Hello,

We build cleaning machines and sell them through regional dealers. Their customers run sports halls and arenas and can no longer staff the night shift. We need an autonomous floor scrubber-dryer: it washes a hard floor and takes the dirty water up again with nobody beside it. We plan on 200 a year. It is a middle-priced machine, so cost matters, but a breakdown that needs a dealer's van matters more.

It should scrub a path at least 500 mm wide at 0.9 m/s, carry 45 litres of clean water and work hard for two hours on one charge. It has to pass doors with 1,050 mm clear. It may be 950 mm long, so that it can turn in service corridors, and 1,150 mm high, so that staff can see over it. Full of water it may weigh 230 kg. Floors are soapy and a little uneven, with ramps of up to 5 degrees.

People will be about. From full speed on a soapy floor it must stop short of a stair. It must stop when it touches anything, and it needs a stop button. The caretaker teaches it the route by pushing it round, must be able to push it with a flat battery, and changes its brushes without tools.

It charges nose-first on our existing dock, which has two sprung contacts 48 mm apart and 151 mm above the floor.

We are a sheet-metal shop by trade, with two fitters and hand tools for assembly. At this volume we can't pay for large steel moulds.

Regards

# The design

**1. Stopping on soap sets the drive**

The dry machine is estimated at 150 kg; 51 litres of water make it 201 kg. On a 5 degree ramp the slope takes 201 × 9.81 × sin 5° = 172 N. Rolling adds about 40 N, and brushes and blades about 50 N, so I need some 260 N.

Braking is harder. A single steered drive wheel at the nose would carry about a third of the weight. From 1 m/s at friction 0.2 it needs 1/(2 × 0.2 × 9.81 × 0.33) = 0.77 m, plus 0.1 m of reaction. Two driven rear wheels carry about two thirds and need 0.38 + 0.1 = 0.48 m. I take two 250 mm rear wheels on a 556 mm track, steered by their speed difference, and one 90 mm castor in front.

Each wheel has a 24 V, 250 W gearmotor, 26:1, with a brake. Rated 22 Nm gives 2 × 22/0.125 = 352 N; 460 degrees a second gives 1.0 m/s. With the full weight on two wheels, each carries 986 N. The outer 6204 bearing then sees 986 × 47/26 = 1.8 kN, well inside its static rating of about 6.5.

**2. Two discs, because one is too long**

One 500 mm disc would add 500 − 282 = 218 mm to a machine that is already about 865 mm long, and break the 950 mm limit. Two 282 mm discs side by side scrub 564 mm. Their centres are 282 mm apart, so the tracks only just meet, and the bristles' splay has to close the line between them.

**3. Water stacked on the centreline**

Side-by-side tanks would move 50 kg from one side to the other during a shift. I stack them: clean water in a ring round the battery, dirty water above. The cost is a centre of mass that rises as it works. Two rollers 80 mm behind the axle and 10 mm off the floor therefore land at atan(10/80) = 7 degrees, above the ramp's 5. The 22 kg battery lies almost over the axle.

**4. A deck that presses with its own weight**

The deck hangs on two parallel forked arms, 200 mm long. A 750 N screw actuator lifts its roughly 210 N by 60 mm through slotted lugs. Once the deck is down, the pin stands free in the slots; the deck can sink 15 mm and rise 12, and brush pressure needs no control. At friction 0.4 each brush needs about 105 × 0.4 × 0.12 = 5.0 Nm; its motor is rated at 10.

The arms are 6 mm steel because one leg of each may take a sideways push alone. At rated thrust that is 176 N × 129 mm/156 mm³ = 146 MPa, under the steel's yield of 235. In 3 mm sheet it would be 580 MPa.

**5. A squeegee that floats, trails and lets go**

There is no room for it between brushes and tyres, so it runs behind, 931 mm wide. At a ramp's foot or crest the blade, 280 mm behind the axle, must move 280 × tan 5° = 25 mm. Its lift floats about 40 mm up and 29 down. A single 120 mm arm would pitch the blades by 16 degrees over that drop; a parallelogram keeps them upright.

It swings 10 degrees each way to follow bends, centred by two springs. Open slots under its two inner knobs let the beam pull out if a tip catches. Lifting takes up to about 100 × 120/34 = 353 N of the actuator's 750.

**6. Air, dirt and a full tank**

A 400 W vacuum motor hangs under the upper tank. Dirty water drops into a lift-out basket, and a float ball shuts the air path when the tank is full. Exhaust and cooling air cross between the tanks through foam collars, so no fan hose has to be undone there.

**7. Seeing the stair, and stopping without the computer**

Two range sensors look 18 degrees down, about 240 mm above the floor. They meet it 240/tan 18° = 740 mm ahead, some 700 mm beyond the castor. They and the front bumper act directly on the wheel driver's quick-stop inputs. The stop button drops the main contactor through a safety relay, and the brakes close.

A lever inside the rear skirt opens both brakes by cable for pushing. Its switch lies in the stop circuit, so nothing drives until the lever is home.

**8. Power and cables**

The battery holds 25.6 V × 100 Ah = 2,560 Wh. Power electronics sit on a tray above it, under a gasketed cover. Leads to the upper tank hang in a slack loop, so the tank tips without unplugging. The outside hoses clip into grooves.

**Making, at 200 a year**

- Tanks, lid and skirt: rotomoulded polyethylene. Moulds for large hollow shells are cheap, but shrinkage scatters, so the tank bolts pass through radial slots.
- Chassis, deck, arms and handle: laser-cut, folded and mostly welded steel, the maker's own trade.
- Squeegee metalwork and basket: stainless, as they stay wet.
- Console and deck shroud: vacuum-formed ABS with draft and round edges.
- Four sensor fascias, nose and tail lens: small injection mouldings; the fascias need bosses and sleeves, and use aluminium tools.
- Axles, housings and bushes: turned. Wheels: sand-cast aluminium with moulded tyres.
- Bought: gearmotors, actuators, vacuum motor, battery, drivers, sensors, castors, brushes, hoses and latches.

**Assembly and service**

1. Weld and coat the chassis; fit the squeegee's lift, wheels, castor and drop sensors.
2. Pin on the deck's arms and actuator, then fit the skirt and the finished deck.
3. Fit pump, battery and electronics tray.
4. Bolt down the clean tank, close the well, and lower the upper tank onto its hinges.
5. Add cameras, fascias, bumper, nose, handle, console, lid and outside hoses.
6. Hang the squeegee and push on its hose.

For service, the drained upper tank tips 80 degrees to the left against a strap. It is lowered by hand.

**Check against the brief**

- Path 500 mm: met, 564 mm. A clean centre line is to be tested.
- Speed 0.9 m/s: met on the level, 1.0; missed down a ramp, 0.3 at most.
- Water 45 litres: met, 51.
- Two hours' hard work: to be tested. It holds up to an average of 1,280 W; the five main motors' nameplates add up to 1,400 W, which gives 1.8 hours. Level scrubbing is estimated at 870 W. If hard work averages more than 1,280, the battery must be larger.
- Door 1,050 mm: met, 931. Length 950 mm: met, about 875 with the squeegee raised, which leaves 75 for edges at the nose and the back. Height 1,150 mm: met, 1,024.
- Full weight 230 kg: met on the estimate, 201.
- Ramps of 5 degrees: met for thrust and float; grip on soap is missed with deck and squeegee down, and to be tested with both raised. With deck and squeegee down, at friction 0.2, the driven wheels hold about (1,972 − 270) × 2/3 × 0.2 = 227 N of the 260 needed, so the robot climbs with both raised (1,972 × 2/3 × 0.2 = 263 N held, 212 needed) and scrubs a ramp on the way down. The inertial unit marks each ramp as the route is taught, and the computer prepares for it on the level. The lift follows height, not pitch, so the blades must flex at a sharp break.
- Stair on a soapy floor: to be tested on the level, missed from full speed down a ramp. It sees 0.7 m and needs about 0.48 m with steady wheel loads, but braking shifts load off the driven wheels and lengthens that. Down a 5 degree ramp soap leaves only 1.3 − 0.85 = 0.45 m/s², which takes 1/(2 × 0.45) + 0.1 = 1.2 m. With the centre of mass taken as 0.4 m up and the castor 0.43 m ahead of the axle, the shift takes 263 × 0.4/0.43 = 245 N of the driven wheels' 1,315, about a fifth, and leaves 1.3 × 0.8 − 0.85 = 0.19 m/s². So the computer slows it to 0.3 m/s before it comes down a ramp, under the 0.9 asked for, which takes 0.3²/(2 × 0.19) + 0.03 = 0.27 m and is to be tested too.
- Stop on touch: missed at the flanks, the back, the squeegee's tips and the nose, which have no contact sensor. They need switching edges that stop the wheels directly; how these pass the wheels, the hoses and the swinging squeegee, and still let it dock, has to be worked out. At the bumper it is to be tested for what lidar and cameras see, and missed for what they don't. At 0.2 m/s the robot covers 20 mm in 0.1 s, more than the bumper's 15 mm of give, so they slow it to 0.05 m/s before anything they see can touch. Down a soapy ramp it then runs on by 0.005 + 0.05²/(2 × 0.19) = 0.012 m; the bumper is 40 mm deep, and is bought to give 15 after it switches. For what lidar and cameras miss, the six ultrasonic sensors must slow it as well; what still goes unseen has to be worked out. The model that follows has neither the edges for the bare places nor the new brake release, and can't be released without them.
- Stop button: met.
- Pushing with a flat battery: to be tested on the level, missed on a ramp. The lever frees the wheels, but the lifts lock themselves, so a deck left down drags its brushes. On a ramp the slope's 172 N beats the 40 of rolling, and a robot let go runs away: the release must move to the grips with its switch and shut the brakes when let go, with slack cables across the tanks' seam, whose way has to be worked out.
- Teaching the route by pushing: to be tested on the level, and missed on a ramp until the release is at the grips. The grips are 863 mm up, and lidar and cameras stay on while it is pushed.
- Brushes without tools: met, by a 25 degree twist. Blades still need a screwdriver.
- Dock: met for the contacts, 48 mm apart at 151 mm. The front lamp stands about 4 mm further forward and the bumper 35, from 267 mm up, so a dock taller than that, or one with its contacts less than 35 mm out from a wall, can meet them first, and then the robot's contacts must stand further out. The buyer must still tell us the dock's height and depth, and whether its charger suits a 25.6 V LiFePO4 pack behind a 30 A fuse.
- No large steel moulds: met. Assembly with hand tools: met, as the tanks come from the moulder with their fittings welded in. Price: not costed, which has to be done before release.
- Taking the dirty water up: to be tested on the straight, missed in tight turns, as told below.
- Few calls for a dealer's van: not shown. The lives of the vacuum motor, brush motors, actuators and battery have to be set against the hours worked each night.

These weak spots stay open. The squeegee misses water in turns tighter than about 300 mm radius, so the water is shut off before a turn on the spot; how early, to leave no wet floor, has to be worked out, and the route must keep its other turns wider. A sideways jam at peak wheel torque would bend the deck arms: twice the rated thrust gives 291 MPa. They need 8 mm steel, which brings it to 164. Changing the battery means lifting out the cover and the electronics tray.

design.py (build123d, millimetres) builds the pieces and their assembly, and ends with product, the parts list, where each made piece names the folder of its shop programs. Its other words: bodies: what moves as one, the first standing still; joins: how the copies of a body hold; joints: a tree, each at 0 in the pose drawn; stops: copies that meet at the end of a range; loops: pins that close a linkage; couples: gears, screws, belts and cables; followers: pushed along until they touch; rolls: how it runs on the floor; springs: their two ends; cables: drawn only; order: each copy with the way it comes from, and how far; show: about six seconds of the product at work; along: threaded on before the wire is fixed; slings: cloth or cord fast to two bodies; carries: the load of its use; yearly: how many are made in a year; spec: the ratings, loads, sizes and flows of such a product; drives: what moves each axis; unit: two parts of one bought reducer or screw. Part 1 of 5:

FILE: design.py
"""Autonomous floor scrubber-dryer. It drives toward +y; left and right are as seen from behind."""

import functools
import math
from bisect import bisect
from itertools import accumulate

from build123d import *


SIDES = (-1, 1)
X, Y, Z = Vector(1, 0, 0), Vector(0, 1, 0), Vector(0, 0, 1)

# Skin. A row is: z, half width, rear y, front y, y of the widest line, fullness behind it, fullness before it.
BODY_ROWS = (
    (240, 346, -422, 351, -80, 2.4, 2.45),
    (420, 341, -419, 347, -80, 2.4, 2.45),
    (578, 333, -416, 341, -80, 2.4, 2.45),
    (680, 323, -413, 331, -80, 2.45, 2.45),
    (760, 309, -410, 319, -80, 2.5, 2.4),
    (820, 292, -406, 302, -85, 2.55, 2.4),
    (870, 271, -397, 276, -90, 2.6, 2.35),
    (915, 244, -381, 244, -100, 2.8, 2.3),
    (945, 220, -360, 215, -110, 3.0, 2.3),
    (965, 192, -322, 178, -108, 2.9, 2.3),
    (982, 146, -260, 118, -100, 2.5, 2.2),
    (993, 92, -190, 45, -90, 2.2, 2.0),
    (997, 50, -140, -20, -85, 2.0, 2.0))
LOWER_LEVELS = (245, 360, 475, 590)
UPPER_LEVELS = (565, 580, 610, 645, 675, *range(700, 901, 16), 914, 940, 963, 978, 988, 994, 997)
CREASE_Y, CREASE_STEP = (112, 160), 11
# Two lines sweep back over each upper flank. A line is: rear y, front y, z at the rear, fall to the front, fullness of its curve, height.
FLANK_LINES = ((-330, 130, 869, 95, 6, 4), (-310, -50, 778, 92, 2.2, 2.5))
SKIRT_ROWS = (
    (14, 338, -407, 329, -112, 3.3, 2.4),
    (125, 344, -411, 340, -112, 3.3, 2.5),
    (180, 343, -410, 337, -102, 3.05, 2.46),
    (224, 342, -409, 333, -80, 2.6, 2.4),
    (270, 341, -408, 332, -80, 2.6, 2.4))
SKIRT_LEVELS = (14, 50, 85, 125, 155, 185, 208, 224, 238, 252, 270)
LID_ROWS = (
    (946, 199, -68, 215, 0, 3.2, 2.3),
    (965, 175, -65, 182, 0, 3.2, 2.3),
    (981, 135, -62, 132, 0, 3.0, 2.2),
    (992, 88, -58, 80, -3, 2.6, 2.1),
    (998, 42, -42, 32, -8, 2.1, 2.0))
LID_LEVELS = (946, 959, 971, 981, 989, 995, 998)
CONSOLE_ROWS = (
    (940, 209, -357, -111, -175, 3.0, 3.2),
    (955, 201, -345, -112, -176, 3.4, 3.2),
    (968, 185, -330, -113, -178, 3.8, 3.2),
    (980, 159, -314, -114, -180, 4.0, 3.4),
    (992, 134, -298, -115, -180, 4.0, 3.8),
    (1004, 110, -282, -117, -180, 4.0, 4.0))
CONSOLE_LEVELS = (940, 955, 968, 980, 992, 1004)

# Tanks
BASE_Z, SEAM_Z, SEAM_GAP, LEDGE_Z, SEAT_Z = 260, 578, 5, 812, 945
RIM_Z, FLOOR_Z = SEAM_Z - SEAM_GAP / 2, SEAM_Z + SEAM_GAP / 2
TANK_WALL, TANK_DRAFT = 7, 1
# Radii of the blends and of the seam edges, outside and inside.
CLEAN_RADII, RECOVERY_RADII = {0: (12, 7), TANK_WALL: (5.5, 3)}, {0: (11.5, 7), TANK_WALL: (5.5, 2.8)}
WELL_Y, WELL_SIZE, WELL_R = -55, (400, 552), 45
BAY_Y, BAY_SIZE, ROOF_Z = -48, (380, 374), 780
ROOF_RIB_Y, ROOF_RIB = -106, (300, 26, 25)  # a bead that stiffens the bay's roof against the vacuum
CHIMNEY_Y, CHIMNEY_SIZE, CHIMNEY_R = -175, (80, 56), 24
GLAND_WAYS = {"screen": (6, -4, -7), "stop": (4, 10, 8), "beacon": (4, -18, 4)}  # diameter, x, y
# The fan motor's cooling air comes in under the column's foot, and along a tunnel in the recovery tank's floor
TUNNEL_Y, TUNNEL_SIZE, TUNNEL_HEIGHT, TUNNEL_GAP, CORE_EDGE = -330, (132, 280), 28, 6, 12
RIDGE_Y = (-106, -70)
NOTCH_Y, NOTCH_R, NOTCH_DEPTH = 228, 60, 15  # a finger notch under the front of the lid
MOUTH_Y, MOUTH_SIZE, MOUTH_R = 55, (260, 190), 75
NICHE_X, NICHE_Y, NICHE_TOP = -96, -305, 784
NICHE_COVER_AT, NICHE_COVER, NICHE_SCREW_ZS = (-357, 693), (56, 140), (702, 748)  # y and z on the niche's side wall
KEY_Z, KEY_BEZEL, KEY_DEPTH = 650, (32, 9), 36
KEY_BAY = (34, 60, 22)  # behind the key switch, open to the tunnel: width, depth, height over the switch
KEY_LEAD_D, KEY_LEAD_X, KEY_LEAD_Z = 3, -44, FLOOR_Z + TUNNEL_HEIGHT - 2  # under the tunnel's roof, clear of the cooling duct
SCALLOP_X, SCALLOP_Z = -312, 520
CORE_LEAD = 20  # a groove's core begins this far beyond the seam
# A groove is: x and y of its floor where the core begins, the bearing it opens to, width, the z where it ends.
LOW_FRONT = (0, 278, 0, 172, 352)
HIGH_FRONT = (0, 258, 0, 172, 794)
CORNERS = {s: (s * 196, 170, s * 49, 122, 772) for s in SIDES}
LOW_LEVEL_GROOVE, HIGH_LEVEL_GROOVE = (-288, -40, -90, 58, 195), (-294, -40, -90, 58, 692)
SUCTION_GROOVE = (-210, -339, -145, 58, 195)
DRAIN_GROOVE = (236, -282, 148, 48, 335)
LOW_PARK_GROOVE, HIGH_PARK_GROOVE = (145, -372, 163, 48, 335), (139, -364, 163, 48, 784)
LEVEL_OUTLET, STRAINER_AT, FILLER_AT = (-278, 18), (-235, 178), (-148, -366)
INLET_X, INLET_Z, RINSE_X, RINSE_Z = -186, 745, -234, 696
HINGE_X, HINGE_Z, HINGE_YS, HINGE_LENGTH, HINGE_REACH, HINGE_SCREWS = -321, 573.5, (50, -190), 90, 33, ((-35, 35), (-14, 14))
TANK_TIP, STRAP_X, STRAP_SIZE = 80, -100, (20, 2)  # the tank passes over its hinges at 58 degrees
CATCH_ANGLE, CATCH_ENDS, CATCH_SCREWS = 84, (-30, 28), 28  # the latch opposite the hinges: base and keeper from the seam
BOSS_D, BOSS_FLANGE, BOSS_THREAD = 22, 3, 16
PAD_X, PAD_YS = 270, (50, -190)
TANK_BOLTS = [(s * x, y) for x, y in ((100, 268), (258, -38), (110, -365)) for s in SIDES]
TANK_SLOT = (18, 11)  # the slots for these bolts point to the middle, and take 1.5% of scatter in the tank's shrinkage
TANK_WASHER = (23, 4)  # a thick washer to DIN 6340 bridges each slot
# A self-tapping insert, by thread: its outside thread and length, and the diameter and depth of its cored blind hole
INSERTS = {5: (10, 10, 8.5, 13), 6: (12, 12, 10, 15), 8: (14, 14, 12, 18)}
PIN_GAIN = 1.08  # the wall builds up thicker on a hot core pin

# Console, lid, column
COVER_WALL, COVER_DRAFT = 3, 1
LID_Z, LID_EDGE = 949, 4.5
LID_WALL, LID_PLUG, LID_GASKET, LID_DISH, LID_VENT = 3.5, 10, 6, (206, 136, 16), (5, 158)  # the vent's diameter and x
FORM_PLAY = 0.3  # a formed shell's free side may stand this much proud on a slope, and half as much where level
FACET_Y, FACET_Z, FACET_TILT = -226, 981, 8.5
SCREEN_SIZE, SCREEN_HOLE, SCREEN_TAPE = (236, 156), (220, 142), 1
BEACON_AT, BEACON_D, BEACON_TOP = (-163, -163), 64, 1024
STOP_AT, STOP_Z = (165, -166), 984
SWITCH_HOLE = 22.5  # for the 22 mm stop button and key switch of IEC 60947-5-1
STAND_X, STAND_Y, STAND_SHEET = 132, -246, 2
COLUMN_WIDTH, COLUMN_Y, COLUMN_TOP, COLUMN_KNEE, COLUMN_SHEET = 166, -421, 903, 879, 1.5
RELIEF_Y, HANDLE_PLATE, HANDLE_HOLES = -370, (206, 78, 4), (186, 58)
SHRINK_SLOT = 3  # screw slots on a tank point to the middle of their pattern, and are this much longer than wide
GRIP_Y, GRIP_Z, GRIP_SPAN, GRIP_LENGTH = -400, 863, 450, 126
BAR_D = 22  # the size of cycle grips
FASCIA_LAP, FASCIA_OUT, FASCIA_FLOOR, FASCIA_BOSS, FASCIA_BLEND = 10, (0.8, 3.3), 2.5, (13, 17), 1.2
FASCIA_RISE, SHUT_OFF = 55, 3  # a fascia's edge lies so far before its groove's floor; where a mould's halves shut on each other, they lean by this angle
GATE_STUB = (2.5, 0.8)  # stays on a moulding's edge where its runner is clipped off: width and length
CAMERA_ZS, CAMERA_STAND, CAMERA_FEET = (465, 720), 22, 52
SONAR_DISH, SONAR_FLARE = (42, 23, 6), 35
RECESS_Y, RECESS_Z, RECESS_DEPTH = 124, 320, 1.5  # the bumper's recess; its floor is upright, so that the mould draws off it downward
BUMPER_Z, BUMPER_ARC, BUMPER_SCREWS = 300, 48, (-42, -21, 0, 21, 42)
FRONT_LAMP_Z, FRONT_LAMP_ARC, FRONT_LAMP_SCREWS = 276, 28, (-26, 26)

# Skirt
SKIRT_WALL, SKIRT_TOP, SKIRT_ROUND = 5, 259, 8
SKIRT_RAMP = (44, 100)  # between these y its rim runs out into the seat of the chassis plate
SKIRT_EDGE = ((-430, 173), (-360, 173), (-322, 190), (-268, 140), (-212, 34), (-45, 34), (55, 108), (138, 216), (266, 216))  # y, z
SKIRT_NOTCH, SKIRT_NOTCH_YS = (8, 246, 7), (170, 34, -105, -208, -244)  # vents along the upper edge: half width, z of the floor, radius
HOSE_NOTCH = (26, 148, 20)  # for the level hose
SKIRT_SCREWS = [(s * x, y) for x, y in ((224, 226), (228, -303), (60, -377)) for s in SIDES]  # from below, into the chassis plate
SKIRT_TAB, SKIRT_HOLE = 28, 7
SKIRT_GAP, SKIRT_PLAY = 0.5, 2  # round the chassis plate, to the routed opening under it and to the moulded slope beside it
WHEEL_DISC_D, WHEEL_DISC_X, WHEEL_DISC_DOME = 152, 358, 295
STERN_Y, STERN_R, STERN_BLEND = 63, 476, (58, 36)  # the skirt's back is an arc about this y, which runs into the flanks between two angles
TAIL_Z, TAIL_HEIGHT, TAIL_HALVES, TAIL_BOARDS = 196, 36, (191, 174), (-15, -5, 5, 15)
TAIL_PROUD, TAIL_WALL = 9, 2.5
TAIL_SCREW_XS, TAIL_HOLE, TAIL_WINDOW = (-83, 0, 83), 3.5, (44, 22)
LENS_WASHER = 3  # rubber under each screw, squeezed by a tenth: the skirt swells more in the warmth than the lens
LAMP_BOARD, LAMP_HOLES, BOARD_THICK = (64, 22), 54, 1.6

# Chassis
PLATE, CHEEK, CHEEK_X = 5, 4, 64
UNDER_Z = BASE_Z - PLATE
CHASSIS_Y, CHASSIS_SIZE, CHASSIS_R = -40, (620, 700), 260
CLEVIS, CLEVIS_X = 3, 25.5
PIN_D, PIN_PLAY, PIN_HOLE = 10, 0.08, 10.2
END_PLAY = 1.2  # along each pin, for the coat and the spread of folded cheeks; a pin floats with half of it at each end
BUSH_PRESS = 0.09  # a pressed bush closes by as much, and its pin allows for that
NOSE_Y, NOSE_Z, NOSE_HALF, NOSE_WALL, NOSE_BAR, NOSE_SCREW = (238, 338), (135, 195), 135, 3, 5, (44, 178)
CONTACT_X, CONTACT_Z, CONTACT_STUD, CABLE_LUG = 24, 151, 22, (14, 1)
SIDE_WAY, SIDE_SLOT, CABLE_WAY, CABLE_HOLE, TUBE_WAY, TUBE_HOLE = 184, (76, 20), (152, 178), 42, (74, 136), 20
VENT_D, VENT_YS = 16, (-252, -92, -66, -40)  # air leaves the well on both sides of the battery
LIDAR_Y, EXHAUST_AT, RELEASE_AT, RELEASE_FEET, RELEASE_PIVOT = 282, (-56, 100), (110, -320), 48, 16
RELEASE_TURN, RELEASE_HUB, RELEASE_CAM, RELEASE_REACH = 50, 16, 5, 62
SWITCH_Y, SWITCH_SIZE, SWITCH_FEET, SWITCH_TRAVEL = 33, (20, 30), 34, 5  # the switch lies ahead of the lever
# Each drop sensor looks forward, down and outward past the nose. Its beam meets the floor in line with a drive wheel and 700 ahead of the castor.
# From 1 m/s the full robot stops in 240 on a dry floor and in 490 on a soapy one (friction 0.2), 0.1 s of reaction included.
# A sensor trips at a range of 1150: the level floor lies at 780, a falling 5 degree ramp at 1060, and a stair's first tread at 1260.
DROP_SENSOR_AT, DROP_DIP, DROP_TOE, DROP_FEET, DROP_SHEET, DROP_FOLD, DROP_DOWN = (158, 252), 18, 12, 42, 2, 11, 15

# Running gear
AXLE_Y, WHEEL_D, TRACK, TYRE_WIDTH, RIM_D = -170, 250, 556, 58, 210
TYRE_SHOULDER = 12  # it runs 4 or more clear of the skirt
AXLE_Z = WHEEL_D / 2
BRACKET_X, BRACKET_WIDTH, BRACKET_FLANGE, BRACKET_Z = 221, 112, 48, 70
TYRE_MID = TRACK / 2 - BRACKET_X  # sizes along an axle count from its bracket's inner face
SHAFT_D, SHAFT_PLAY, COLLAR_D, KEY_SIZE = 20, 0.03, 25, (6, 22)  # keys to DIN 6885
BEARING_D, BEARING_WIDTH, BEARING_ATS, SEAL_D = 47, 14, (3, 29), 40  # 6204
BEARING_PLAY = 0.6  # end room of the outer rings between gearbox and housing, for the scatter of the bracket's plate
HOUSING_D, HOUSING_END, FLANGE_D, FLANGE_END, SPIGOT_D, FLANGE_PCD = 60, 52, 92, 14, 54, 74
AXLE_ENDS, AXLE_KEYS, HUB_ENDS, HUB_D = (-33, 79), (-20, 66), (55, 80), 48
CASTOR_Y, CASTOR_TRAIL, CASTOR_D, CASTOR_TOP, CASTOR_HOLES = 295, 35, 90, 124, (64, 48)
# The anti-tip rollers clear the foot of a 5 degree ramp, and land at 7 degrees, before the robot passes over its axle at 10.
ANTI_TIP_AT, ANTI_TIP_D, ANTI_TIP_WIDTH, ANTI_TIP_CLEAR, ANTI_TIP_FORK = (192, -250), 40, 15, 10, 20.5
ANTI_TIP_Z = ANTI_TIP_CLEAR + ANTI_TIP_D / 2

# Scrub deck
BRUSH_X, BRUSH_Y, BRUSH_BLOCK, BRUSH_TOP = 141, 75, 263, 48
# The outer tufts of the two brushes meet. The deck's weight splays them by 5, so that their tracks overlap; they are drawn unbent
BRUSH_D = 2 * BRUSH_X
DECK_Z, DECK_PLATE, DECK_R, DECK_LIFT = 74, 6, 136, 60
DECK_TOP = DECK_Z + DECK_PLATE
SHROUD_R, SHROUD_Z, SHROUD_WAIST, SHROUD_DRAFT, SHROUD_OPENING = 156, 28, 150, 1.5, 164
SHROUD_RIB, SHROUD_RIB_R, SHROUD_RIB_ANGLES, SHROUD_RIB_FLANK = (40, 16, 4), 116, range(12, 90, 12), 45
SPLASH_R, SPLASH_Z, SPLASH_THICK, SPLASH_ARC, SPLASH_SCREWS = 148, (2, 56), 3, 108, (-100, -50, 0, 50, 100)
SPLASH_SCREW_Z, SPLASH_FLOAT, SPLASH_SPACER = 48, 16, (7, 5)  # the spacer's diameter and length
BRUSH_HUB_D, BRUSH_HUB_DISC, BRUSH_HUB_LENGTH = 120, 10, 24
LUG_R, LUG_D, LUG_SLOT, LUG_TURN, PLUNGER_TURN, LUG_ANGLES = 44, 8.5, 9, 25, 21.7, (0, 120, 240)
LUG_PLAY, KEYHOLE_D, KEYHOLE_LEAD = 0.5, 16, 1  # the play is under each lug's head
BRUSH_MOTOR_PCD, BRUSH_MOTOR_PILOT, NOZZLE_AT = 110, 50, (90, 132)
ARM_SHEET, ARM_X, ARM_R, ARM_WEB, BUSH_D, BUSH_FLANGE = 3, 57.4, 13, 21, 14, 1.7
DECK_ARM_SHEET, DECK_ARM_BEND, DECK_ARM_WEB = 6, 8, 28  # one long leg takes a push on the deck's side alone
DECK_WEB_ENDS, LIFT_WEB_ENDS = (25, 71), (15, 105)  # from the arm's pivot on the chassis
EYE_X = 21.7  # half the width of an actuator's eyes
DECK_ARM, DECK_PIVOT_Y, DECK_PIVOT_ZS = 200, 215, (160, 208)
DECK_TILT = math.degrees(math.asin(DECK_LIFT / 2 / DECK_ARM))
TOWER_Y = DECK_PIVOT_Y - DECK_ARM * math.cos(math.radians(DECK_TILT))
TOWER_ZS = [z - DECK_LIFT / 2 for z in DECK_PIVOT_ZS]
DECK_EYE_Z, DECK_ACTUATOR, FLOAT_SLOT = 163, 250, 12
DECK_SINK = 15  # the actuator runs on this far after touching down, for worn bristles and dips in the floor
MAST_Z = DECK_EYE_Z + DECK_ACTUATOR

# Squeegee lift
# The arms slope down to the rear, so the squeegee draws 9 away from the tyres as it rises.
LIFT_ARM, LIFT_PIVOT_Y, LIFT_PIVOT_ZS, LIFT_DROP = 120, -236, (140, 190), 45
LIFT_X = 50  # half the width of the rear hanger and the carrier
LIFT_ARM_X = LIFT_X - (CHEEK_X - ARM_X)
LINK_X, LINK_SHEET, LINK_KEEL, LINK_TAIL = 15, 2, 16, 26  # the top link: half width, sheet, and its reach below and behind its pins
LIFT_TILT = math.degrees(math.asin(LIFT_DROP / LIFT_ARM))
# The stroke lifts the squeegee 50. At work the actuator runs on by the sink, and the horn's slot lets the squeegee float 29 down and 40 up;
# the crest and the foot of a 5 degree ramp each ask for 25.
LIFT_STROKE, LIFT_SINK, LIFT_ACTUATOR, HORN, HORN_LEAN, HORN_SLOT = 15, 10, 170, 36, 18, 23
CARRIER_Y = LIFT_PIVOT_Y - LIFT_ARM * math.cos(math.radians(LIFT_TILT))
CARRIER_ZS = [z - LIFT_DROP for z in LIFT_PIVOT_ZS]
_, HORN_Y, HORN_Z = Vector(0, LIFT_PIVOT_Y, LIFT_PIVOT_ZS[1]) + Z.rotate(Axis.X, LIFT_TILT - HORN_LEAN) * HORN
SWING_Y, SWING, SWING_PIN_D, SWING_BUSH = -262, 10, 16, (20, 44, 3)
# The buffers cushion the last two degrees of the swing. A screw's head in a slot of the carrier ends it, steel on steel.
BUFFER_BACK, BUFFER_D, BUFFER_SWING, SWING_STOP_R, SWING_SLOT = 58, 20, SWING - 2, 80, 15
BUFFER_X = (LIFT_X + BUFFER_D / 2 + BUFFER_BACK * math.sin(math.radians(BUFFER_SWING))) / math.cos(math.radians(BUFFER_SWING))

# Squeegee
BLADE_Y, BLADE_R, BLADE_ARC, BLADE_THICK, BLADE_HEIGHT = -450, 770, 37.2, 4, 50
FRONT_BLADE_Y, FRONT_BLADE_R, FRONT_BLADE_ARC, FRONT_BLADE_THICK = -392, 1060, 24.3, 3
REAR_CENTRE, FRONT_CENTRE = BLADE_Y + BLADE_R, FRONT_BLADE_Y + FRONT_BLADE_R
BEAM_THICK, CORE_THICK, CORE_HALF = 4, 25, 426
BEAM_TOP = BLADE_HEIGHT + BEAM_THICK
SWING_TOP = BEAM_TOP + BEAM_THICK
CARRIER_Z = SWING_TOP + SWING_BUSH[2]
BAND_THICK, BAND_Z, BAND_ARC, LATCH_GAP, CLAMP_ANGLE, PEG_ANGLE = 1.5, (19, 49), 33.4, (25.5, 27), 32.1, 17.5
BAND_SCREW_Z, FRONT_BAND_SCREWS = 36, (-20.5, -14, -8, -2.7, 2.7, 8, 14, 20.5)
STUB_Y, STUB_D, STUB_LENGTH, STUB_CUFF = -418, 38, 44, (16, 48)  # 38 mm vacuum cuff
CUFF_GRIP = 2  # the cuff is this much tight on the stub, and pulls off by hand
STUB_LEAN = 30  # to the rear, so that the hose arches behind the tail light and rises past it with the squeegee
INNER_KNOB, OUTER_KNOB = (94, -415), (318, -360)
ROLLER_AT, ROLLER_D, ROLLER_WIDTH, ROLLER_BORE = (415, -318), 72, 16, 12
# The squeegee runs on a small wheel close behind its blade and on two castors. Their threaded stems set the blades' pitch, 6 up or down, and a knob locks each.
SUPPORT_R, SUPPORT_ANGLE, SUPPORT_BRACKET, SUPPORT_KNOB = 695, 18, (76, 57), (56, 16)  # the bracket's width and its reach behind the stem
SUPPORT_D, SUPPORT_WIDTH, SUPPORT_TRAIL, SUPPORT_STEM = 25, 13, 8, (31, 56)
BLADE_PRESS = 3  # the squeegee's 60 N lay the blades over by this much, and its wheels land; the blades are drawn unbent
SUPPORT_Z = SUPPORT_D / 2 + BLADE_PRESS
REAR_WHEEL_D, REAR_WHEEL_BACK = 26, 22  # its axle lies so far behind the band, clear of the laid-over blade
REAR_WHEEL_AT = (0, BLADE_Y - BAND_THICK - REAR_WHEEL_BACK, REAR_WHEEL_D / 2 + BLADE_PRESS)
# Each centring spring runs outward, forward and down, from an ear of the carrier to a lip of the swing plate.
SPRING_AT, SPRING_TOE, SPRING_SLOPE, SPRING_LENGTH, SPRING_D, SPRING_WIRE = (82, -306, 118), 25, 26, 96, 10, 1.2
CARRIER_EAR_YS, CARRIER_EAR_Z, SPRING_LIP = (-326, -292), 105, 20
SPRING_EYE, SPRING_WEB = 5, 4  # the spring's hook closes round the web between the eye and the lip's end

# Battery, water and electrics
BATTERY_Y, BATTERY_SIZE, BATTERY_TRAY = -146, (348, 339, 200), 2
PILLARS, PILLAR_D, PILLAR_LENGTH = [(s * 183, y) for y in (-285, -10) for s in SIDES], 12, 204
TRAY_Z, TRAY_SHEET = BASE_Z + BATTERY_TRAY + PILLAR_LENGTH, 2.5
TRAY_TOP = TRAY_Z + TRAY_SHEET
WELL_COVER, WELL_COVER_Y, WELL_LAP, WELL_GASKET = 2, 72, (2, 12), 4.5
WELL_LIP, EDGE_TRIM_XS = 270, (-188, -138)
DUCT_SHEET, DUCT_YS, DUCT_SEAL_Y, DUCT_SEAL = 1.5, (-330, WELL_COVER_Y + 2 * WELL_COVER), -290, (8, 20)
WELL_COVER_Z = FLOOR_Z - WELL_COVER
# A unit on the tray is: x, y, turn, length, width, height, cooling fins.
UNITS = {
    "Computer": (-94, -250, 0, 140, 110, 52, 9),
    "Wheel driver": (94, -250, 0, 140, 100, 38, 8),
    "Brush and fan driver": (100, -128, 0, 116, 90, 38, 7),
    "Inertial unit": (4, -150, 90, 30, 26, 16, 0),
    "Converter": (-118, -15, 0, 70, 56, 30, 5),
    "Safety relay": (-24, -34, 0, 56, 42, 48, 0),
    "Contactor": (50, -38, 90, 44, 46, 58, 0),
    "Bus bar": (126, -38, 0, 72, 54, 36, 0),
    "Main fuse": (60, 24, 0, 70, 28, 26, 0),
    "Branch fuse": (146, 24, 0, 36, 24, 22, 0),
    "Charge diode": (-42, 24, 0, 50, 28, 22, 0)}
EAR = 6  # from a unit's end to its screw
CLINCH_NUTS = {4: (5.4, 7.9), 5: (6.4, 8.7)}  # by thread: hole, body
LOOM_AT, LOOM_Z, LOOM_CLIP = (-166, 34), 758, (26, 24)
LOOM_BIGHT = (96, 168, 552)  # the y where it passes the seam, the y where it turns back, and the z of its upper run
BOARD_AT, BOARD_SIZE, BOARD_HOLES, STANDOFF = (-94, -126), (150, 100), (140, 90), 10
BOARD_Z = TRAY_Z + STANDOFF
BOARD_PORTS = {
    "supply": (-54, -42), "can": (-33, -42), "front lamp": (14, -42), "beacon": (30, -42), "lamps": (46, -42),
    "empty": (-34, 42), "full": (-22, 42),
    "pump": (-12, 42), "valve": (14, 42), "deck": (32, 42), "squeegee": (50, 42), **{f"sonar {n}": (12 * n - 17, -8) for n in range(1, 7)}}
PUMP_AT, PUMP_FEET, VALVE_AT, VALVE_FEET = (-22, 178), (70, 60), (88, 178), 48
WATER_HOSE, STRETCH = (15, 9.4), 0.97  # rubber is drawn unstretched, under the size of what it grips
BARB = 0.8  # spigots and plugs are this much larger than their hose
FAN_Y, FAN_EARS, FAN_GAP, FAN_PORT, FAN_MOTOR_D = 20, 88, 9.5, 38, 90
FAN_EAR_ANGLES, FAN_EAR_DEPTH, FAN_GASKET = (10, 130, 250), 18, 13
EXHAUST_D, EXHAUST_WALL, EXHAUST_BEND, EXHAUST_KNEES = 36, 1.5, 72, (320, 440)
FAN_HORN_BEARING, FAN_HORN_LENGTH, ELBOW_D, ELBOW_BEND, ELBOW_CUFF = -27, 86, 42, 36, 18
MUFFLER_D, MUFFLER_ZS, MUFFLER_SOCKET, AIR_COLLAR = 64, (486, 556), 22, 20
# The bend's crown stands 26 under the lid; the full vacuum draws the two together by 15.
STANDPIPE_D, STANDPIPE_RISE, STANDPIPE_BEND, STANDPIPE_TURN = 44, 88, 32, 70
CAGE_DEPTH, CAGE_D, CAGE_THREAD, BALL_D = 62, 66, 60, 46
DRAIN_BORE, DRAIN_CUFF, STRAINER_OUTLET = 25, 36, 39
LEVEL_CAP, VENT_STEM = 66, 8
BALL_RISE = CAGE_DEPTH - BALL_D / 2 - math.sqrt(BALL_D ** 2 - FAN_PORT ** 2) / 2
BASKET_AT, BASKET_SIZE = (-136, 0), (90, 90, 76)  # its rim stands above the level at which the float shuts


# ---------------------------------------------------------------- skins

def row_at(rows, z):
    """The row at any height, on curves that pass through the given rows and never overshoot them."""
    def rate(i, c):
        i = min(max(i, 0), len(rows) - 2)
        return (rows[i + 1][c] - rows[i][c]) / (rows[i + 1][0] - rows[i][0])

    def slope(i, c):
        p, q = rate(i - 1, c), rate(i, c)
        return 2 * p * q / (p + q) if p * q > 0 else 0

    k = min(max(bisect([r[0] for r in rows], z) - 1, 0), len(rows) - 2)
    h = rows[k + 1][0] - rows[k][0]
    t = (z - rows[k][0]) / h
    return [(1 - t) ** 2 * ((1 + 2 * t) * rows[k][c] + t * h * slope(k, c))
            + t * t * ((3 - 2 * t) * rows[k + 1][c] + (t - 1) * h * slope(k + 1, c)) for c in range(1, 7)]


def ease(value, start, end):
    t = min(max((value - start) / (end - start), 0), 1)
    return t * t * (3 - 2 * t)


def flank_lines(y, z):
    """How far the skin swells toward each line from below; above the line it falls back at once."""
    return sum(height * ease(over, -80, -2) * ease(over, 20, -2) * ease(y, rear, rear + 90) * ease(y, front, front - 70)
               for rear, front, top, fall, n, height in FLANK_LINES if rear < y < front
               for over in [z - top + fall * ((y - rear) / (front - rear)) ** n])


def surface(rows, angle, z):
    """A point of a skin; the angle runs from straight ahead toward the right."""
    half, rear, front, widest, n_rear, n_front = row_at(rows, z)
    s, c = math.sin(math.radians(angle)), math.cos(math.radians(angle))
    length, n = (front - widest, n_front) if c > 0 else (widest - rear, n_rear)
    r = (abs(s / half) ** n + abs(c / length) ** n) ** (-1 / n)
    if rows == BODY_ROWS:  # the flanks stand proud of the front, along a crease that leans back and fades
        r -= CREASE_STEP * ease(widest + r * c + 90 * ease(z, 740, 960), *CREASE_Y) * ease(z, 930, 780) - flank_lines(widest + r * c, z)
    if rows == SKIRT_ROWS:
        stern = (STERN_Y - widest) * c + math.sqrt(STERN_R ** 2 - ((STERN_Y - widest) * s) ** 2)
        r += (stern - r) * ease(abs(angle % 360 - 180), *STERN_BLEND)
    return Vector(r * s, widest + r * c, z)


def normal(rows, angle, z):
    rise = surface(rows, angle, z + 0.2) - surface(rows, angle, z - 0.2)
    return rise.cross(surface(rows, angle + 0.2, z) - surface(rows, angle - 0.2, z)).normalized()


def spot(angle, z, out=0, rows=BODY_ROWS):
    return surface(rows, angle, z) + normal(rows, angle, z) * out


def even_angles(rows, z, count):
    """Angles that part a section into equal lengths, from the middle of the back."""
    fine = [surface(rows, 180 + k, z) for k in range(361)]
    run = [0, *accumulate((b - a).length for a, b in zip(fine, fine[1:]))]
    stations = [(bisect(run, s := run[-1] * k / count) - 1, s) for k in range(count)]
    return [180 + i + (s - run[i]) / (run[i + 1] - run[i]) for i, s in stations]


def closed_curve(points, arcs=8):
    """A smooth loop through evenly spaced points, as splines that meet tangentially."""
    ring, span = points * 2, len(points) // arcs

    def way(k):
        return ((ring[k + 1] - ring[k - 1]) * 8 - ring[k + 2] + ring[k - 2]) / 12

    return Wire([Edge.make_spline(ring[k:k + span + 1], [way(k), way(k + span)], parameters=list(range(span + 1)), scale=False)
                 for k in range(0, len(points), span)])


@functools.cache
def skin(rows, levels, wall=0, count=72):
    """The solid lofted through the rows, or the room inside a wall of that thickness."""
    sections = []
    for z in levels:
        points = [spot(a, z, -wall, rows) for a in even_angles(rows, z, count)]
        if z in (levels[0], levels[-1]):
            level = sum(p.Z for p in points) / count
            points = [Vector(p.X, p.Y, level) for p in points]
        sections.append(closed_curve(points))
    return Solid.make_loft(sections)


def reach(wall, u, v):
    """How far the body's skin lies before a point of a groove's floor."""
    near, far = 0, 150
    for _ in range(14):
        p = wall.from_local_coords((u, v, (near + far) / 2))
        middle = Vector(0, row_at(BODY_ROWS, p.Z)[3], p.Z)
        edge = surface(BODY_ROWS, math.degrees(math.atan2(p.X, p.Y - middle.Y)), p.Z)
        near, far = ((near + far) / 2, far) if (p - middle).length < (edge - middle).length else (near, (near + far) / 2)
    return round(near, 1)


# ---------------------------------------------------------------- planes and plain features

def level(z, x=0, y=0, turn=0, way=1):
    return Plane((x, y, z), x_dir=X.rotate(Axis.Z, turn), z_dir=Z * way)


def facing(origin, way):
    """An upright plane that looks that way, with its own y upward."""
    return Plane(Vector(origin), x_dir=Z.cross(way), z_dir=way)


def moved(plane, u=0, v=0, out=0):
    return Plane(plane.from_local_coords((u, v, out)), x_dir=plane.x_dir, z_dir=plane.z_dir)


def bearing(angle):
    return Y.rotate(Axis.Z, -angle)


def groove_floor(groove, z):
    """The drafted floor of a groove, at a height."""
    x, y, angle, _, end = groove
    way = 1 if end > SEAM_Z else -1
    rise = abs(z - (SEAM_Z + way * (SEAM_GAP / 2 - CORE_LEAD)))
    lean = math.tan(math.radians(TANK_DRAFT))
    return facing(Vector(x, y, z) + bearing(angle) * rise * lean, bearing(angle) - Z * way * lean)


def niche_floor(x, z):
    return groove_floor((x, NICHE_Y, 180, 0, NICHE_TOP), z)


def well_front(x, z):
    return groove_floor((x, WELL_Y + WELL_SIZE[1] / 2, 180, 0, BASE_Z), z)


def on_skin(angle, z, out=0, rows=BODY_ROWS):
    return facing(spot(angle, z, out, rows), normal(rows, angle, z))


def on_recess(angle, z, out):
    top = on_skin(angle, RECESS_Z, out - RECESS_DEPTH)
    return facing((top.origin.X, top.origin.Y, z), top.x_dir.cross(Z))


def on_arc(centre_y, radius, angle, z, way=1):
    """A plane on an arc that bows to the rear; the angle runs from straight behind toward the right."""
    return facing(Vector(0, centre_y, z) + bearing(180 - angle) * radius, bearing(180 - angle) * way)


def on_stern(x, out=0):
    """A plane on the skirt's back, level with the tail light, that looks straight ahead."""
    return facing((x, STERN_Y - math.sqrt((STERN_R + out) ** 2 - x ** 2), TAIL_Z), Y)


def on_splash(angle, out=0):
    radius = SHROUD_R - (SPLASH_SCREW_Z - SHROUD_Z) * math.tan(math.radians(SHROUD_DRAFT))
    return facing(X.rotate(Axis.Z, angle) * (radius + out) + Z * SPLASH_SCREW_Z, X.rotate(Axis.Z, angle))


def on_lug_slot(angle):
    return facing(X.rotate(Axis.Z, angle) * (LUG_R + LUG_SLOT / 2) + Z * BRUSH_HUB_DISC / 2, X.rotate(Axis.Z, angle))


def ring_of(radius, angles):
    return [(radius * math.cos(math.radians(a)), radius * math.sin(math.radians(a))) for a in angles]


def corners(size, x=0, y=0):
    return [(x + s * size[0] / 2, y + t * size[1] / 2) for s in SIDES for t in SIDES]


def mirrored(points):
    """A closed outline from its right half."""
    return [*points, *[(-x, y) for x, y in reversed(points) if x]]


def brick(xs, ys, zs):
    return Solid.make_box(*(abs(b - a) for a, b in (xs, ys, zs)), Plane((min(xs), min(ys), min(zs))))


def slab(low, high):
    return brick((-600, 600), (-600, 600), (low, high))


def peg(d, start, end, plane=Plane.XY):
    """A cylinder along a plane's normal."""
    return Solid.make_cylinder(d / 2, abs(end - start), plane.offset(min(start, end)))


def cross_peg(d, y, z, half=400):
    return peg(d, -half, half, facing((0, y, z), X))


def cut(*tools):
    add(list(tools), mode=Mode.SUBTRACT)


def turned(*profile):
    """A round body from its (radius, z) outline."""
    with BuildPart() as body:
        with BuildSketch(Plane.XZ):
            Polygon(*profile, align=None)
        revolve(axis=Axis.Z)
    return body.part


def sleeve(bore, d, start, end):
    return turned((bore / 2, start), (d / 2, start), (d / 2, end), (bore / 2, end))


def side_view(points, xs=(-400, 400), radius=0):
    """A prism across the robot from its (y, z) outline."""
    with BuildPart() as prism:
        with BuildSketch(Plane.YZ.offset(min(xs))) as outline:
            Polygon(*points, align=None)
            if radius:
                fillet(outline.vertices(), radius)
        extrude(amount=abs(xs[1] - xs[0]), dir=X)
    return prism.part


def rounded_block(size, radius, start, end, plane=Plane.XY):
    with BuildPart() as block:
        with BuildSketch(plane.offset(min(start, end))):
            RectangleRounded(*size, radius)
        extrude(amount=abs(end - start))
    return block.part


def channel(origin, across, opening, width, depth, sheet, length, radius=None):
    """Sheet folded to a U, as a rule with an inside radius of one thickness; the origin is the middle of its back."""
    radius = radius or sheet
    with BuildPart() as folded:
        with BuildSketch(Plane(origin, x_dir=across, z_dir=across.cross(opening))):
            RectangleRounded(width, depth + 8 * sheet, radius + sheet, align=(Align.CENTER, Align.MIN))
            with Locations((0, sheet)):
                RectangleRounded(width - 2 * sheet, depth + 8 * sheet, radius, align=(Align.CENTER, Align.MIN), mode=Mode.SUBTRACT)
            with Locations((0, depth)):
                Rectangle(2 * width, 20 * sheet, align=(Align.CENTER, Align.MIN), mode=Mode.SUBTRACT)
        extrude(amount=length / 2, both=True)
    return folded.part


def folded_strip(points, sheet, width, radius=None):
    """A strip across the robot, folded along its (y, z) middle line; unless that has a radius, the inside one is a thickness."""
    with BuildPart() as strip:
        with BuildSketch(Plane.YZ):
            with BuildLine():
                FilletPolyline(*points, radius=radius or 1.5 * sheet)
            trace(line_width=sheet)
        extrude(amount=width / 2, both=True)
    return strip.part


def bow(centre_y, radii, zs, angles):
    """A strip rolled about an upright axis."""
    with BuildPart() as strip:
        out = bearing(180 - angles[0])
        with BuildSketch(Plane((0, centre_y, 0), x_dir=out, z_dir=out.cross(Z))):
            with Locations((min(radii), zs[0])):
                Rectangle(abs(radii[1] - radii[0]), zs[1] - zs[0], align=Align.MIN)
        revolve(axis=Axis((0, centre_y, 0), Z), revolution_arc=angles[1] - angles[0])
    return strip.part


def pipe(path, d, bore=0):
    section = Plane(path @ 0, z_dir=path % 0)
    face = Face(Wire.make_circle(d / 2, section), [Wire.make_circle(bore / 2, section)] if bore else [])
    return Solid.sweep(face, path)


def ribbed(path, d, bore, rib, pitch, cuffs, cuff_d):
    """A corrugated hose along a path, with a smooth cuff of the given length at each end."""
    count = 2 * round((path.length - sum(cuffs)) / pitch)
    step = (path.length - sum(cuffs)) / count
    stations = [(0, cuff_d), (cuffs[0], cuff_d), *[(cuffs[0] + k * step, d - 2 * rib * (k % 2)) for k in range(1, count)],
                (path.length - cuffs[1], cuff_d), (path.length, cuff_d)]
    outer, inner, across = [], [], X
    for run, size in stations:
        way = path % (run / path.length)
        across = (across - way * across.dot(way)).normalized()
        section = Plane(path @ (run / path.length), x_dir=across, z_dir=way)
        outer.append(Wire.make_circle(size / 2, section))
        inner.append(Wire.make_circle(bore / 2, section))
    walls = [Face.make_surface_from_curves(a.edge(), b.edge()) for rings in (outer, [inner[0], *inner[1::2], inner[-1]]) for a, b in zip(rings, rings[1:])]
    return Solid(Shell([*walls, *[Face(outer[k], [inner[k]]) for k in (0, -1)]]))


def run_of(points, radius):
    with BuildLine() as line:
        FilletPolyline(*points, radius=radius)
    return line.wire()


def lay_of(points):
    """A hose's line: straight between its first two and its last two points, and flowing between."""
    points = [Vector(p) for p in points]
    ways = [(points[1] - points[0]).normalized(), (points[-1] - points[-2]).normalized()]
    return Wire([Edge.make_line(*points[:2]), Edge.make_spline(points[1:-1], ways, scale=False), Edge.make_line(*points[-2:])])


# ---------------------------------------------------------------- seats on the tanks

DIAGONALS = (45, 135, 225, 315)
FACET = Plane((0, FACET_Y, FACET_Z), x_dir=X, z_dir=Z.rotate(Axis.X, FACET_TILT))
CONSOLE_SEATS = [moved(FACET, s * STAND_X, STAND_Y - FACET_Y + t * 32) for s in SIDES for t in SIDES]
STAND_SEATS = [level(SEAT_Z, s * STAND_X, STAND_Y + t * 9) for s in SIDES for t in SIDES]
HANDLE_SEATS = [facing((x, RELIEF_Y, z), -Y) for x, z in corners(HANDLE_HOLES, 0, GRIP_Z)]
LOW_HINGE_SEATS = [level(RIM_Z, HINGE_X + HINGE_REACH, y + v) for y in HINGE_YS for v in HINGE_SCREWS[0]]
HIGH_HINGE_SEATS = [level(FLOOR_Z, HINGE_X + HINGE_REACH, y + v, way=-1) for y in HINGE_YS for v in HINGE_SCREWS[1]]
PAD_SEATS = [level(RIM_Z, PAD_X, y) for y in PAD_YS]
BOLT_SEATS = [level(BASE_Z, x, y, way=-1) for x, y in TANK_BOLTS]
CAMERA_FLOORS = [groove_floor(g, z) for g, z in zip((LOW_FRONT, HIGH_FRONT), CAMERA_ZS)]
CAMERA_SEATS = [[moved(floor, 0, s * CAMERA_FEET / 2) for s in SIDES] for floor in CAMERA_FLOORS]
# A fascia is: its groove, its lower and upper z, its screws and its ultrasonic sensors as (across, z).
FASCIAS = {
    "Lower fascia": (LOW_FRONT, (LOW_FRONT[4] - FASCIA_LAP, RIM_Z), ((-54, 550), (54, 550), (0, 385)), ((-50, 395), (50, 395))),
    "Upper fascia": (HIGH_FRONT, (FLOOR_Z, HIGH_FRONT[4] + FASCIA_LAP), ((-54, 604), (54, 604), (0, 767)), ((-50, 650), (50, 650))),
    "Left fascia": (CORNERS[-1], (FLOOR_Z, CORNERS[-1][4] + FASCIA_LAP), ((0, 606), (0, 748)), ((0, 712),)),
    "Right fascia": (CORNERS[1], (FLOOR_Z, CORNERS[1][4] + FASCIA_LAP), ((0, 606), (0, 748)), ((0, 712),))}
FASCIA_FLOORS = {name: groove_floor(f[0], sum(f[1]) / 2) for name, f in FASCIAS.items()}
FASCIA_SEATS = {name: [moved(groove_floor(f[0], z), u) for u, z in f[2]] for name, f in FASCIAS.items()}
SONAR_SINKS = {name: SONAR_DISH[2] * (f[0] in CORNERS.values()) for name, f in FASCIAS.items()}  # the corner sensors lie in oval dishes
SONAR_SEATS = {name: [moved(groove_floor(f[0], z), u, 0, reach(groove_floor(f[0], z), u, 0) + FASCIA_OUT[1] - SONAR_SINKS[name]) for u, z in f[3]]
               for name, f in FASCIAS.items()}
BUMPER_SEATS = [on_recess(a, BUMPER_Z, 0.1) for a in BUMPER_SCREWS]
FRONT_LAMP_SEATS = [on_recess(a, FRONT_LAMP_Z, 0.1) for a in FRONT_LAMP_SCREWS]
# A hose is: its diameter, how far its clips hold it off the groove's floor, and their seats.
SUCTION = (41, 33, [groove_floor(SUCTION_GROOVE, z) for z in (515, 318)])
LEVEL = (32, 26, [groove_floor(LOW_LEVEL_GROOVE, 490)])
DRAIN = (30, 24, [groove_floor(LOW_PARK_GROOVE, 440), groove_floor(DRAIN_GROOVE, 440)])
CLIP_SEATS = SUCTION[2] + LEVEL[2] + DRAIN[2]
DRAIN_OUTLET = tuple(moved(groove_floor(DRAIN_GROOVE, RIM_Z), out=20).origin)[:2]
FAN_SEATS = [level(ROOF_Z, x, FAN_Y + y, way=-1) for x, y in ring_of(FAN_EARS, FAN_EAR_ANGLES)]
FAN_HORN = facing(bearing(FAN_HORN_BEARING - 90) * 50 - Z * 58, bearing(FAN_HORN_BEARING))
ELBOW_KNEE = FAN_HORN.offset(FAN_HORN_LENGTH + ELBOW_BEND).origin  # on the fan
MUFFLER_AT = (ELBOW_KNEE.X, FAN_Y + ELBOW_KNEE.Y)
EXHAUST_RUN = [Vector(*at, z) for at, zs in ((EXHAUST_AT, (UNDER_Z - 5, EXHAUST_KNEES[0])), (MUFFLER_AT, (EXHAUST_KNEES[1], MUFFLER_ZS[0] + MUFFLER_SOCKET)))
               for z in zs]
BASKET_SEATS = [level(ROOF_Z, BASKET_AT[0], BASKET_AT[1] + s * 20, way=-1) for s in SIDES]
BOSS_SEATS = [well_front(140, 305), level(ROOF_Z, 135, -45, way=-1), niche_floor(RINSE_X, RINSE_Z), level(BASE_Z, *STRAINER_AT, way=-1)]
LOW_SWITCH_SEAT, HIGH_SWITCH_SEAT, RINSE_SEAT, STRAINER_SEAT = [seat.offset(BOSS_FLANGE) for seat in BOSS_SEATS]
STRAP_SEATS = [well_front(STRAP_X, 545), level(FLOOR_Z, STRAP_X, 162, way=-1)]
LOOM_SEATS = [level(TRAY_TOP, *LOOM_AT), groove_floor((-BAY_SIZE[0] / 2, -110, 90, 0, ROOF_Z), 650)]
NICHE_WALL = groove_floor((NICHE_X, NICHE_COVER_AT[0], -90, 0, NICHE_TOP), NICHE_COVER_AT[1])
*NICHE_SEATS, KEY_SEAT = [moved(NICHE_WALL, 0, z - NICHE_COVER_AT[1]) for z in (*NICHE_SCREW_ZS, KEY_Z)]
BEACON_SEAT, LID_VENT_SEAT = level(SEAT_Z, *BEACON_AT), level(LID_Z, LID_VENT[1], way=-1)
CATCH = on_skin(CATCH_ANGLE, SEAM_Z, 0.1)
CATCH_SEATS = [moved(CATCH, s * CATCH_SCREWS / 2, v) for v in CATCH_ENDS for s in SIDES]

CLEAN_INSERTS = {
    5: [*LOW_HINGE_SEATS, *PAD_SEATS, *CAMERA_SEATS[0], *FASCIA_SEATS["Lower fascia"], *BUMPER_SEATS, *FRONT_LAMP_SEATS,
        *CLIP_SEATS, STRAP_SEATS[0], *CATCH_SEATS[:2]],
    8: BOLT_SEATS}
RECOVERY_INSERTS = {
    5: [*HIGH_HINGE_SEATS, *CAMERA_SEATS[1], *FASCIA_SEATS["Upper fascia"], *FASCIA_SEATS["Left fascia"], *FASCIA_SEATS["Right fascia"],
        *STAND_SEATS, *CATCH_SEATS[2:], STRAP_SEATS[1], LOOM_SEATS[1], *NICHE_SEATS],
    6: [*HANDLE_SEATS, *FAN_SEATS, BEACON_SEAT]}
# Every hole that is drilled through a tank's wall, each for a welded fitting: its diameter and its seat.
CLEAN_HOLES = [(20, level(BASE_Z, *LEVEL_OUTLET, way=-1)), (BOSS_D, BOSS_SEATS[0]), (BOSS_D, BOSS_SEATS[3]), (25, level(RIM_Z, *FILLER_AT))]
RECOVERY_HOLES = [(DRAIN_BORE, level(FLOOR_Z, *DRAIN_OUTLET, way=-1)), *[(BOSS_D, seat) for seat in BOSS_SEATS[1:3]]]
RECOVERY_PORTS = [(FAN_PORT, level(ROOF_Z, 0, FAN_Y, way=-1)), (34, niche_floor(INLET_X, INLET_Z))]
SKIRT_SEATS = [level(UNDER_Z - SKIRT_WALL, x, y, way=-1) for x, y in SKIRT_SCREWS]
LENS_SEATS = [on_stern(x, -SKIRT_WALL - 0.9 * LENS_WASHER) for x in TAIL_SCREW_XS]
LAMP_SEATS = [on_arc(STERN_Y, STERN_R - SKIRT_WALL - 1.4 - BOARD_THICK, a, TAIL_Z) for a in TAIL_BOARDS]
BRUSH_SEATS = [level(0, s * BRUSH_X, BRUSH_Y, 90 - 90 * s) for s in SIDES]
SPLASH_SEATS = [Plane(seat.location * on_splash(a).location) for seat in BRUSH_SEATS for a in SPLASH_SCREWS]
SHROUD_SCREWS = [(s * (BRUSH_X + x), BRUSH_Y + y) for s in SIDES for x, y in ring_of(DECK_R - 20, (-100, 0, 100))]
CLAMP_SEATS = [on_arc(REAR_CENTRE, BLADE_R - BLADE_THICK, s * CLAMP_ANGLE, BAND_SCREW_Z) for s in SIDES]
PEG_SEATS = [on_arc(REAR_CENTRE, BLADE_R - BLADE_THICK, s * PEG_ANGLE, BAND_SCREW_Z - 4) for s in SIDES]
FRONT_BAND_SEATS = [on_arc(FRONT_CENTRE, FRONT_BLADE_R, a, BAND_SCREW_Z, -1) for a in FRONT_BAND_SCREWS]
SUPPORT_SEATS = [moved(level(BEAM_TOP, 0, REAR_CENTRE, s * SUPPORT_ANGLE), 0, -SUPPORT_R) for s in SIDES]
SPRING_SEATS = [facing((s * SPRING_AT[0], *SPRING_AT[1:]), bearing(s * (90 - SPRING_TOE)) - Z * math.tan(math.radians(SPRING_SLOPE))) for s in SIDES]
KNOBS = [(s * x, y) for x, y in (INNER_KNOB, OUTER_KNOB) for s in SIDES]
UNIT_SEATS = {name: level(TRAY_TOP, *u[:3]) for name, u in UNITS.items()}
UNIT_SCREWS = [moved(UNIT_SEATS[name], s * (u[3] / 2 + EAR)) for name, u in UNITS.items() for s in SIDES]
BOARD_POSTS = [(s * BOARD_HOLES[0] / 2, t * BOARD_HOLES[1] / 2) for s in (-1, 0, 1) for t in SIDES] + [(22, 1)]
WATER_FEET = [*corners(PUMP_FEET, *PUMP_AT), *[(VALVE_AT[0], VALVE_AT[1] + s * VALVE_FEET / 2) for s in SIDES]]
DROP_BRACKETS = [level(UNDER_Z, s * DROP_SENSOR_AT[0], DROP_SENSOR_AT[1], -s * DROP_TOE) for s in SIDES]
DROP_FACE = moved(facing((0, -DROP_FOLD, -DROP_SHEET / 2), Y.rotate(Axis.X, -DROP_DIP)), 0, -DROP_DOWN, DROP_SHEET / 2)  # on its bracket
SENSOR_FEET = [(s * 32, LIDAR_Y) for s in SIDES]
MOUNT_FEET = [*[tuple(moved(seat, s * DROP_FEET / 2).origin)[:2] for seat in DROP_BRACKETS for s in SIDES],
              *[(RELEASE_AT[0] + s * feet / 2, RELEASE_AT[1] + y) for feet, y in ((RELEASE_FEET, 0), (SWITCH_FEET, SWITCH_Y)) for s in SIDES]]
SUCTION_CLAMP = moved(niche_floor(INLET_X, INLET_Z), 0, -52, 58).location * Rot(X=-90)
STUB = Plane((0, STUB_Y, BEAM_TOP), x_dir=X, z_dir=Z.rotate(Axis.X, STUB_LEAN))


# ---------------------------------------------------------------- tanks

def pocket(plane, size, depth, corner, edge, grow, draft=TANK_DRAFT):
    """A drafted core with round corners and a rounded tip, grown by a wall's thickness."""
    with BuildPart() as core:
        with BuildSketch(plane):
            RectangleRounded(size[0] + 2 * grow, size[1] + 2 * grow, corner + grow)
        extrude(amount=depth + grow, taper=draft)
        if edge:
            fillet(core.faces().sort_by(Axis(plane.origin, plane.z_dir))[-1].edges(), edge + grow)
    return core.part


def groove_core(groove):
    """The plane, size and height of the core that forms a groove."""
    x, y, angle, width, end = groove
    way = 1 if end > SEAM_Z else -1
    start = SEAM_Z + way * (SEAM_GAP / 2 - CORE_LEAD)
    middle = Vector(x, y) + bearing(angle) * 60
    return level(start, middle.X, middle.Y, -angle, way), (width, 120), abs(end - start)


CLEAN_CORES = [groove_core(g) for g in (LOW_FRONT, LOW_LEVEL_GROOVE, SUCTION_GROOVE, DRAIN_GROOVE, LOW_PARK_GROOVE)]
RECOVERY_CORES = [(level(FLOOR_Z - CORE_LEAD, NICHE_X - 150, NICHE_Y - 75), (300, 150), NICHE_TOP - FLOOR_Z + CORE_LEAD),
                  (level(FLOOR_Z - CORE_LEAD, 0, TUNNEL_Y), TUNNEL_SIZE, TUNNEL_HEIGHT + CORE_LEAD),
                  *[groove_core(g) for g in (HIGH_FRONT, *CORNERS.values(), HIGH_LEVEL_GROOVE, HIGH_PARK_GROOVE)]]
KEY_CORE = (level(FLOOR_Z - CORE_LEAD, NICHE_X, NICHE_COVER_AT[0]), (2 * KEY_BAY[1], KEY_BAY[0]), KEY_Z + KEY_BAY[2] - FLOOR_Z + CORE_LEAD)


def sharp_edges(solid, low, high):
    """Edges where two faces meet at an angle, with their middle between two heights."""
    sides = {}
    for face in solid.faces():
        for edge in face.edges():
            sides.setdefault(edge, []).append(face)
    return [e for e, faces in sides.items() if len(faces) == 2 and low < (e @ 0.5).Z < high
            and faces[0].normal_at(e @ 0.5).get_angle(faces[1].normal_at(e @ 0.5)) > 12]


def recess_band(grow):
    rear, top = RECESS_Y - grow, RECESS_Z + grow
    return side_view([(rear, 0), (500, 0), (500, top), (rear, top)], radius=12 + grow)


def recess_floor(wall):
    """Inside the tank, the wall runs over the recess's upper edge as a slope."""
    sections = [closed_curve([on_recess(a, z, -depth).origin for a in even_angles(BODY_ROWS, RECESS_Z, 72)])
                for z, depth in ((BASE_Z + wall, wall), (RECESS_Z + 2, wall), (RECESS_Z + 10, wall / 2))]
    with BuildPart() as floor:
        add(Solid.make_loft(sections, ruled=True))
        fillet(floor.faces().sort_by(Axis.Z)[0].edges(), CLEAN_RADII[wall][1])
    return floor.part


@functools.cache
def clean_body(wall):
    """The clean tank as a solid ring round the battery well, or the room inside it."""
    start, (blend, seam) = RIM_Z + CORE_LEAD, CLEAN_RADII[wall]
    with BuildPart() as body:
        add(skin(BODY_ROWS, LOWER_LEVELS, wall))
        cut(pocket(level(start, SCALLOP_X - 50, -60, way=-1), (100, 600), start - SCALLOP_Z, 45, 36, wall))
        fillet(sharp_edges(body.part, BASE_Z, RIM_Z), 14 - wall)
        cut(*[pocket(*core, 19, CORE_EDGE if start - core[2] > BASE_Z else 0, wall) for core in CLEAN_CORES])
        fillet(sharp_edges(body.part, BASE_Z, RIM_Z), blend)
        cut(slab(0, BASE_Z + wall), slab(RIM_Z - wall, SEAT_Z))
        cut(pocket(level(start, 0, WELL_Y, way=-1), WELL_SIZE, 350, WELL_R, 0, wall))
        fillet(sharp_edges(body.part, 0, SEAT_Z), seam)
        cut(recess_band(wall) - recess_floor(wall))
    return body.part


def bay_core(grow):
    start = FLOOR_Z - CORE_LEAD
    rib = pocket(level(ROOF_Z - 1, 0, ROOF_RIB_Y), ROOF_RIB[:2], ROOF_RIB[2] + 1, 12, 8, grow)
    return pocket(level(start, 0, BAY_Y), BAY_SIZE, ROOF_Z - start, 70, 15, grow) + rib


@functools.cache
def recovery_body(wall):
    """The recovery tank as a solid, or the room inside it."""
    top, (blend, seam) = SEAT_Z + 65, RECOVERY_RADII[wall]
    with BuildPart() as body:
        add(skin(BODY_ROWS, UPPER_LEVELS, wall))
        cut(*[pocket(*core, 19, CORE_EDGE, wall) for core in RECOVERY_CORES], pocket(*KEY_CORE, 14, 10, wall))
        fillet(sharp_edges(body.part, FLOOR_Z, LEDGE_Z), blend)
        cut(pocket(level(top, 0, RIDGE_Y[1] + 250, way=-1), (490, 500), top - SEAT_Z, 110, 4, wall, 2),  # the lid's seat
            pocket(level(top, 0, RIDGE_Y[0] - 250, way=-1), (530, 500), top - SEAT_Z, 80, 4, wall, 2),  # the console's seat
            rounded_block((200 + 2 * wall, 300 + 2 * wall), 12 + wall, -400, 400, facing((0, RELIEF_Y - 100, LEDGE_Z + 150), X)))
        with Locations(facing((0, NOTCH_Y, SEAT_Z + NOTCH_R - NOTCH_DEPTH), X)):
            Sphere(NOTCH_R + wall, mode=Mode.SUBTRACT)
        fillet(sharp_edges(body.part, LEDGE_Z - 8, top), blend)
        cut(slab(0, FLOOR_Z + wall))
        cut(bay_core(wall), pocket(level(SEAT_Z + 1, 0, CHIMNEY_Y, way=-1), CHIMNEY_SIZE, 200, CHIMNEY_R, 0, wall))
        fillet(sharp_edges(body.part, 0, SEAT_Z + 1), seam)
    return body.part


def wall_holes(holes):
    return [peg(d, -TANK_WALL - 3, 2, seat) for d, seat in holes]


def domed_peg(d, length, proud=0):
    with BuildPart() as dome:
        with BuildSketch(Plane.XZ):
            with BuildLine():
                Polyline((d / 2, d / 2 - length), (d / 2, proud), (0, proud), (0, -length))
                CenterArc((0, d / 2 - length), d / 2, -90, 90)
            make_face()
        revolve(axis=Axis.Z)
    return dome.part


def stud(m, wall, on_flat):
    """The pin that cores an insert's hole, or that with the wall that melts over it and, on a flat, spreads at its foot"""
    (d, length), grow = INSERTS[m][2:], wall * PIN_GAIN
    r = d / 2 + grow
    with BuildPart() as boss:
        add(domed_peg(2 * r, length + grow, 2))
        if wall and on_flat:
            add(turned((0, -wall - 1), (r - 1, -wall - 1), (r + 3, 0.4 - wall), (0, 0.4 - wall)))
    return boss.part


def studs(inserts, wall):
    return [seat.location * stud(m, wall, seat not in CLIP_SEATS) for m, seats in inserts.items() for seat in seats]


def clean_moulding(wall):
    return clean_body(wall).cut(*studs(CLEAN_INSERTS, wall))


def recovery_moulding(wall):
    """Two more pins in the mould raise the bosses that the basket stands over."""
    return recovery_body(wall).cut(*studs(RECOVERY_INSERTS, wall), *studs({5: BASKET_SEATS}, wall))


def make_clean_tank():
    with BuildPart() as tank:
        add(clean_moulding(0))
        cut(clean_moulding(TANK_WALL))
        cut(*wall_holes(CLEAN_HOLES))
    return tank.part


def make_recovery_tank():
    with BuildPart() as tank:
        add(recovery_moulding(0))
        cut(recovery_moulding(TANK_WALL))
        cut(rounded_block(MOUTH_SIZE, MOUTH_R, -TANK_WALL - 1, 1, level(SEAT_Z, 0, MOUTH_Y)), *wall_holes(RECOVERY_HOLES + RECOVERY_PORTS))
    return tank.part
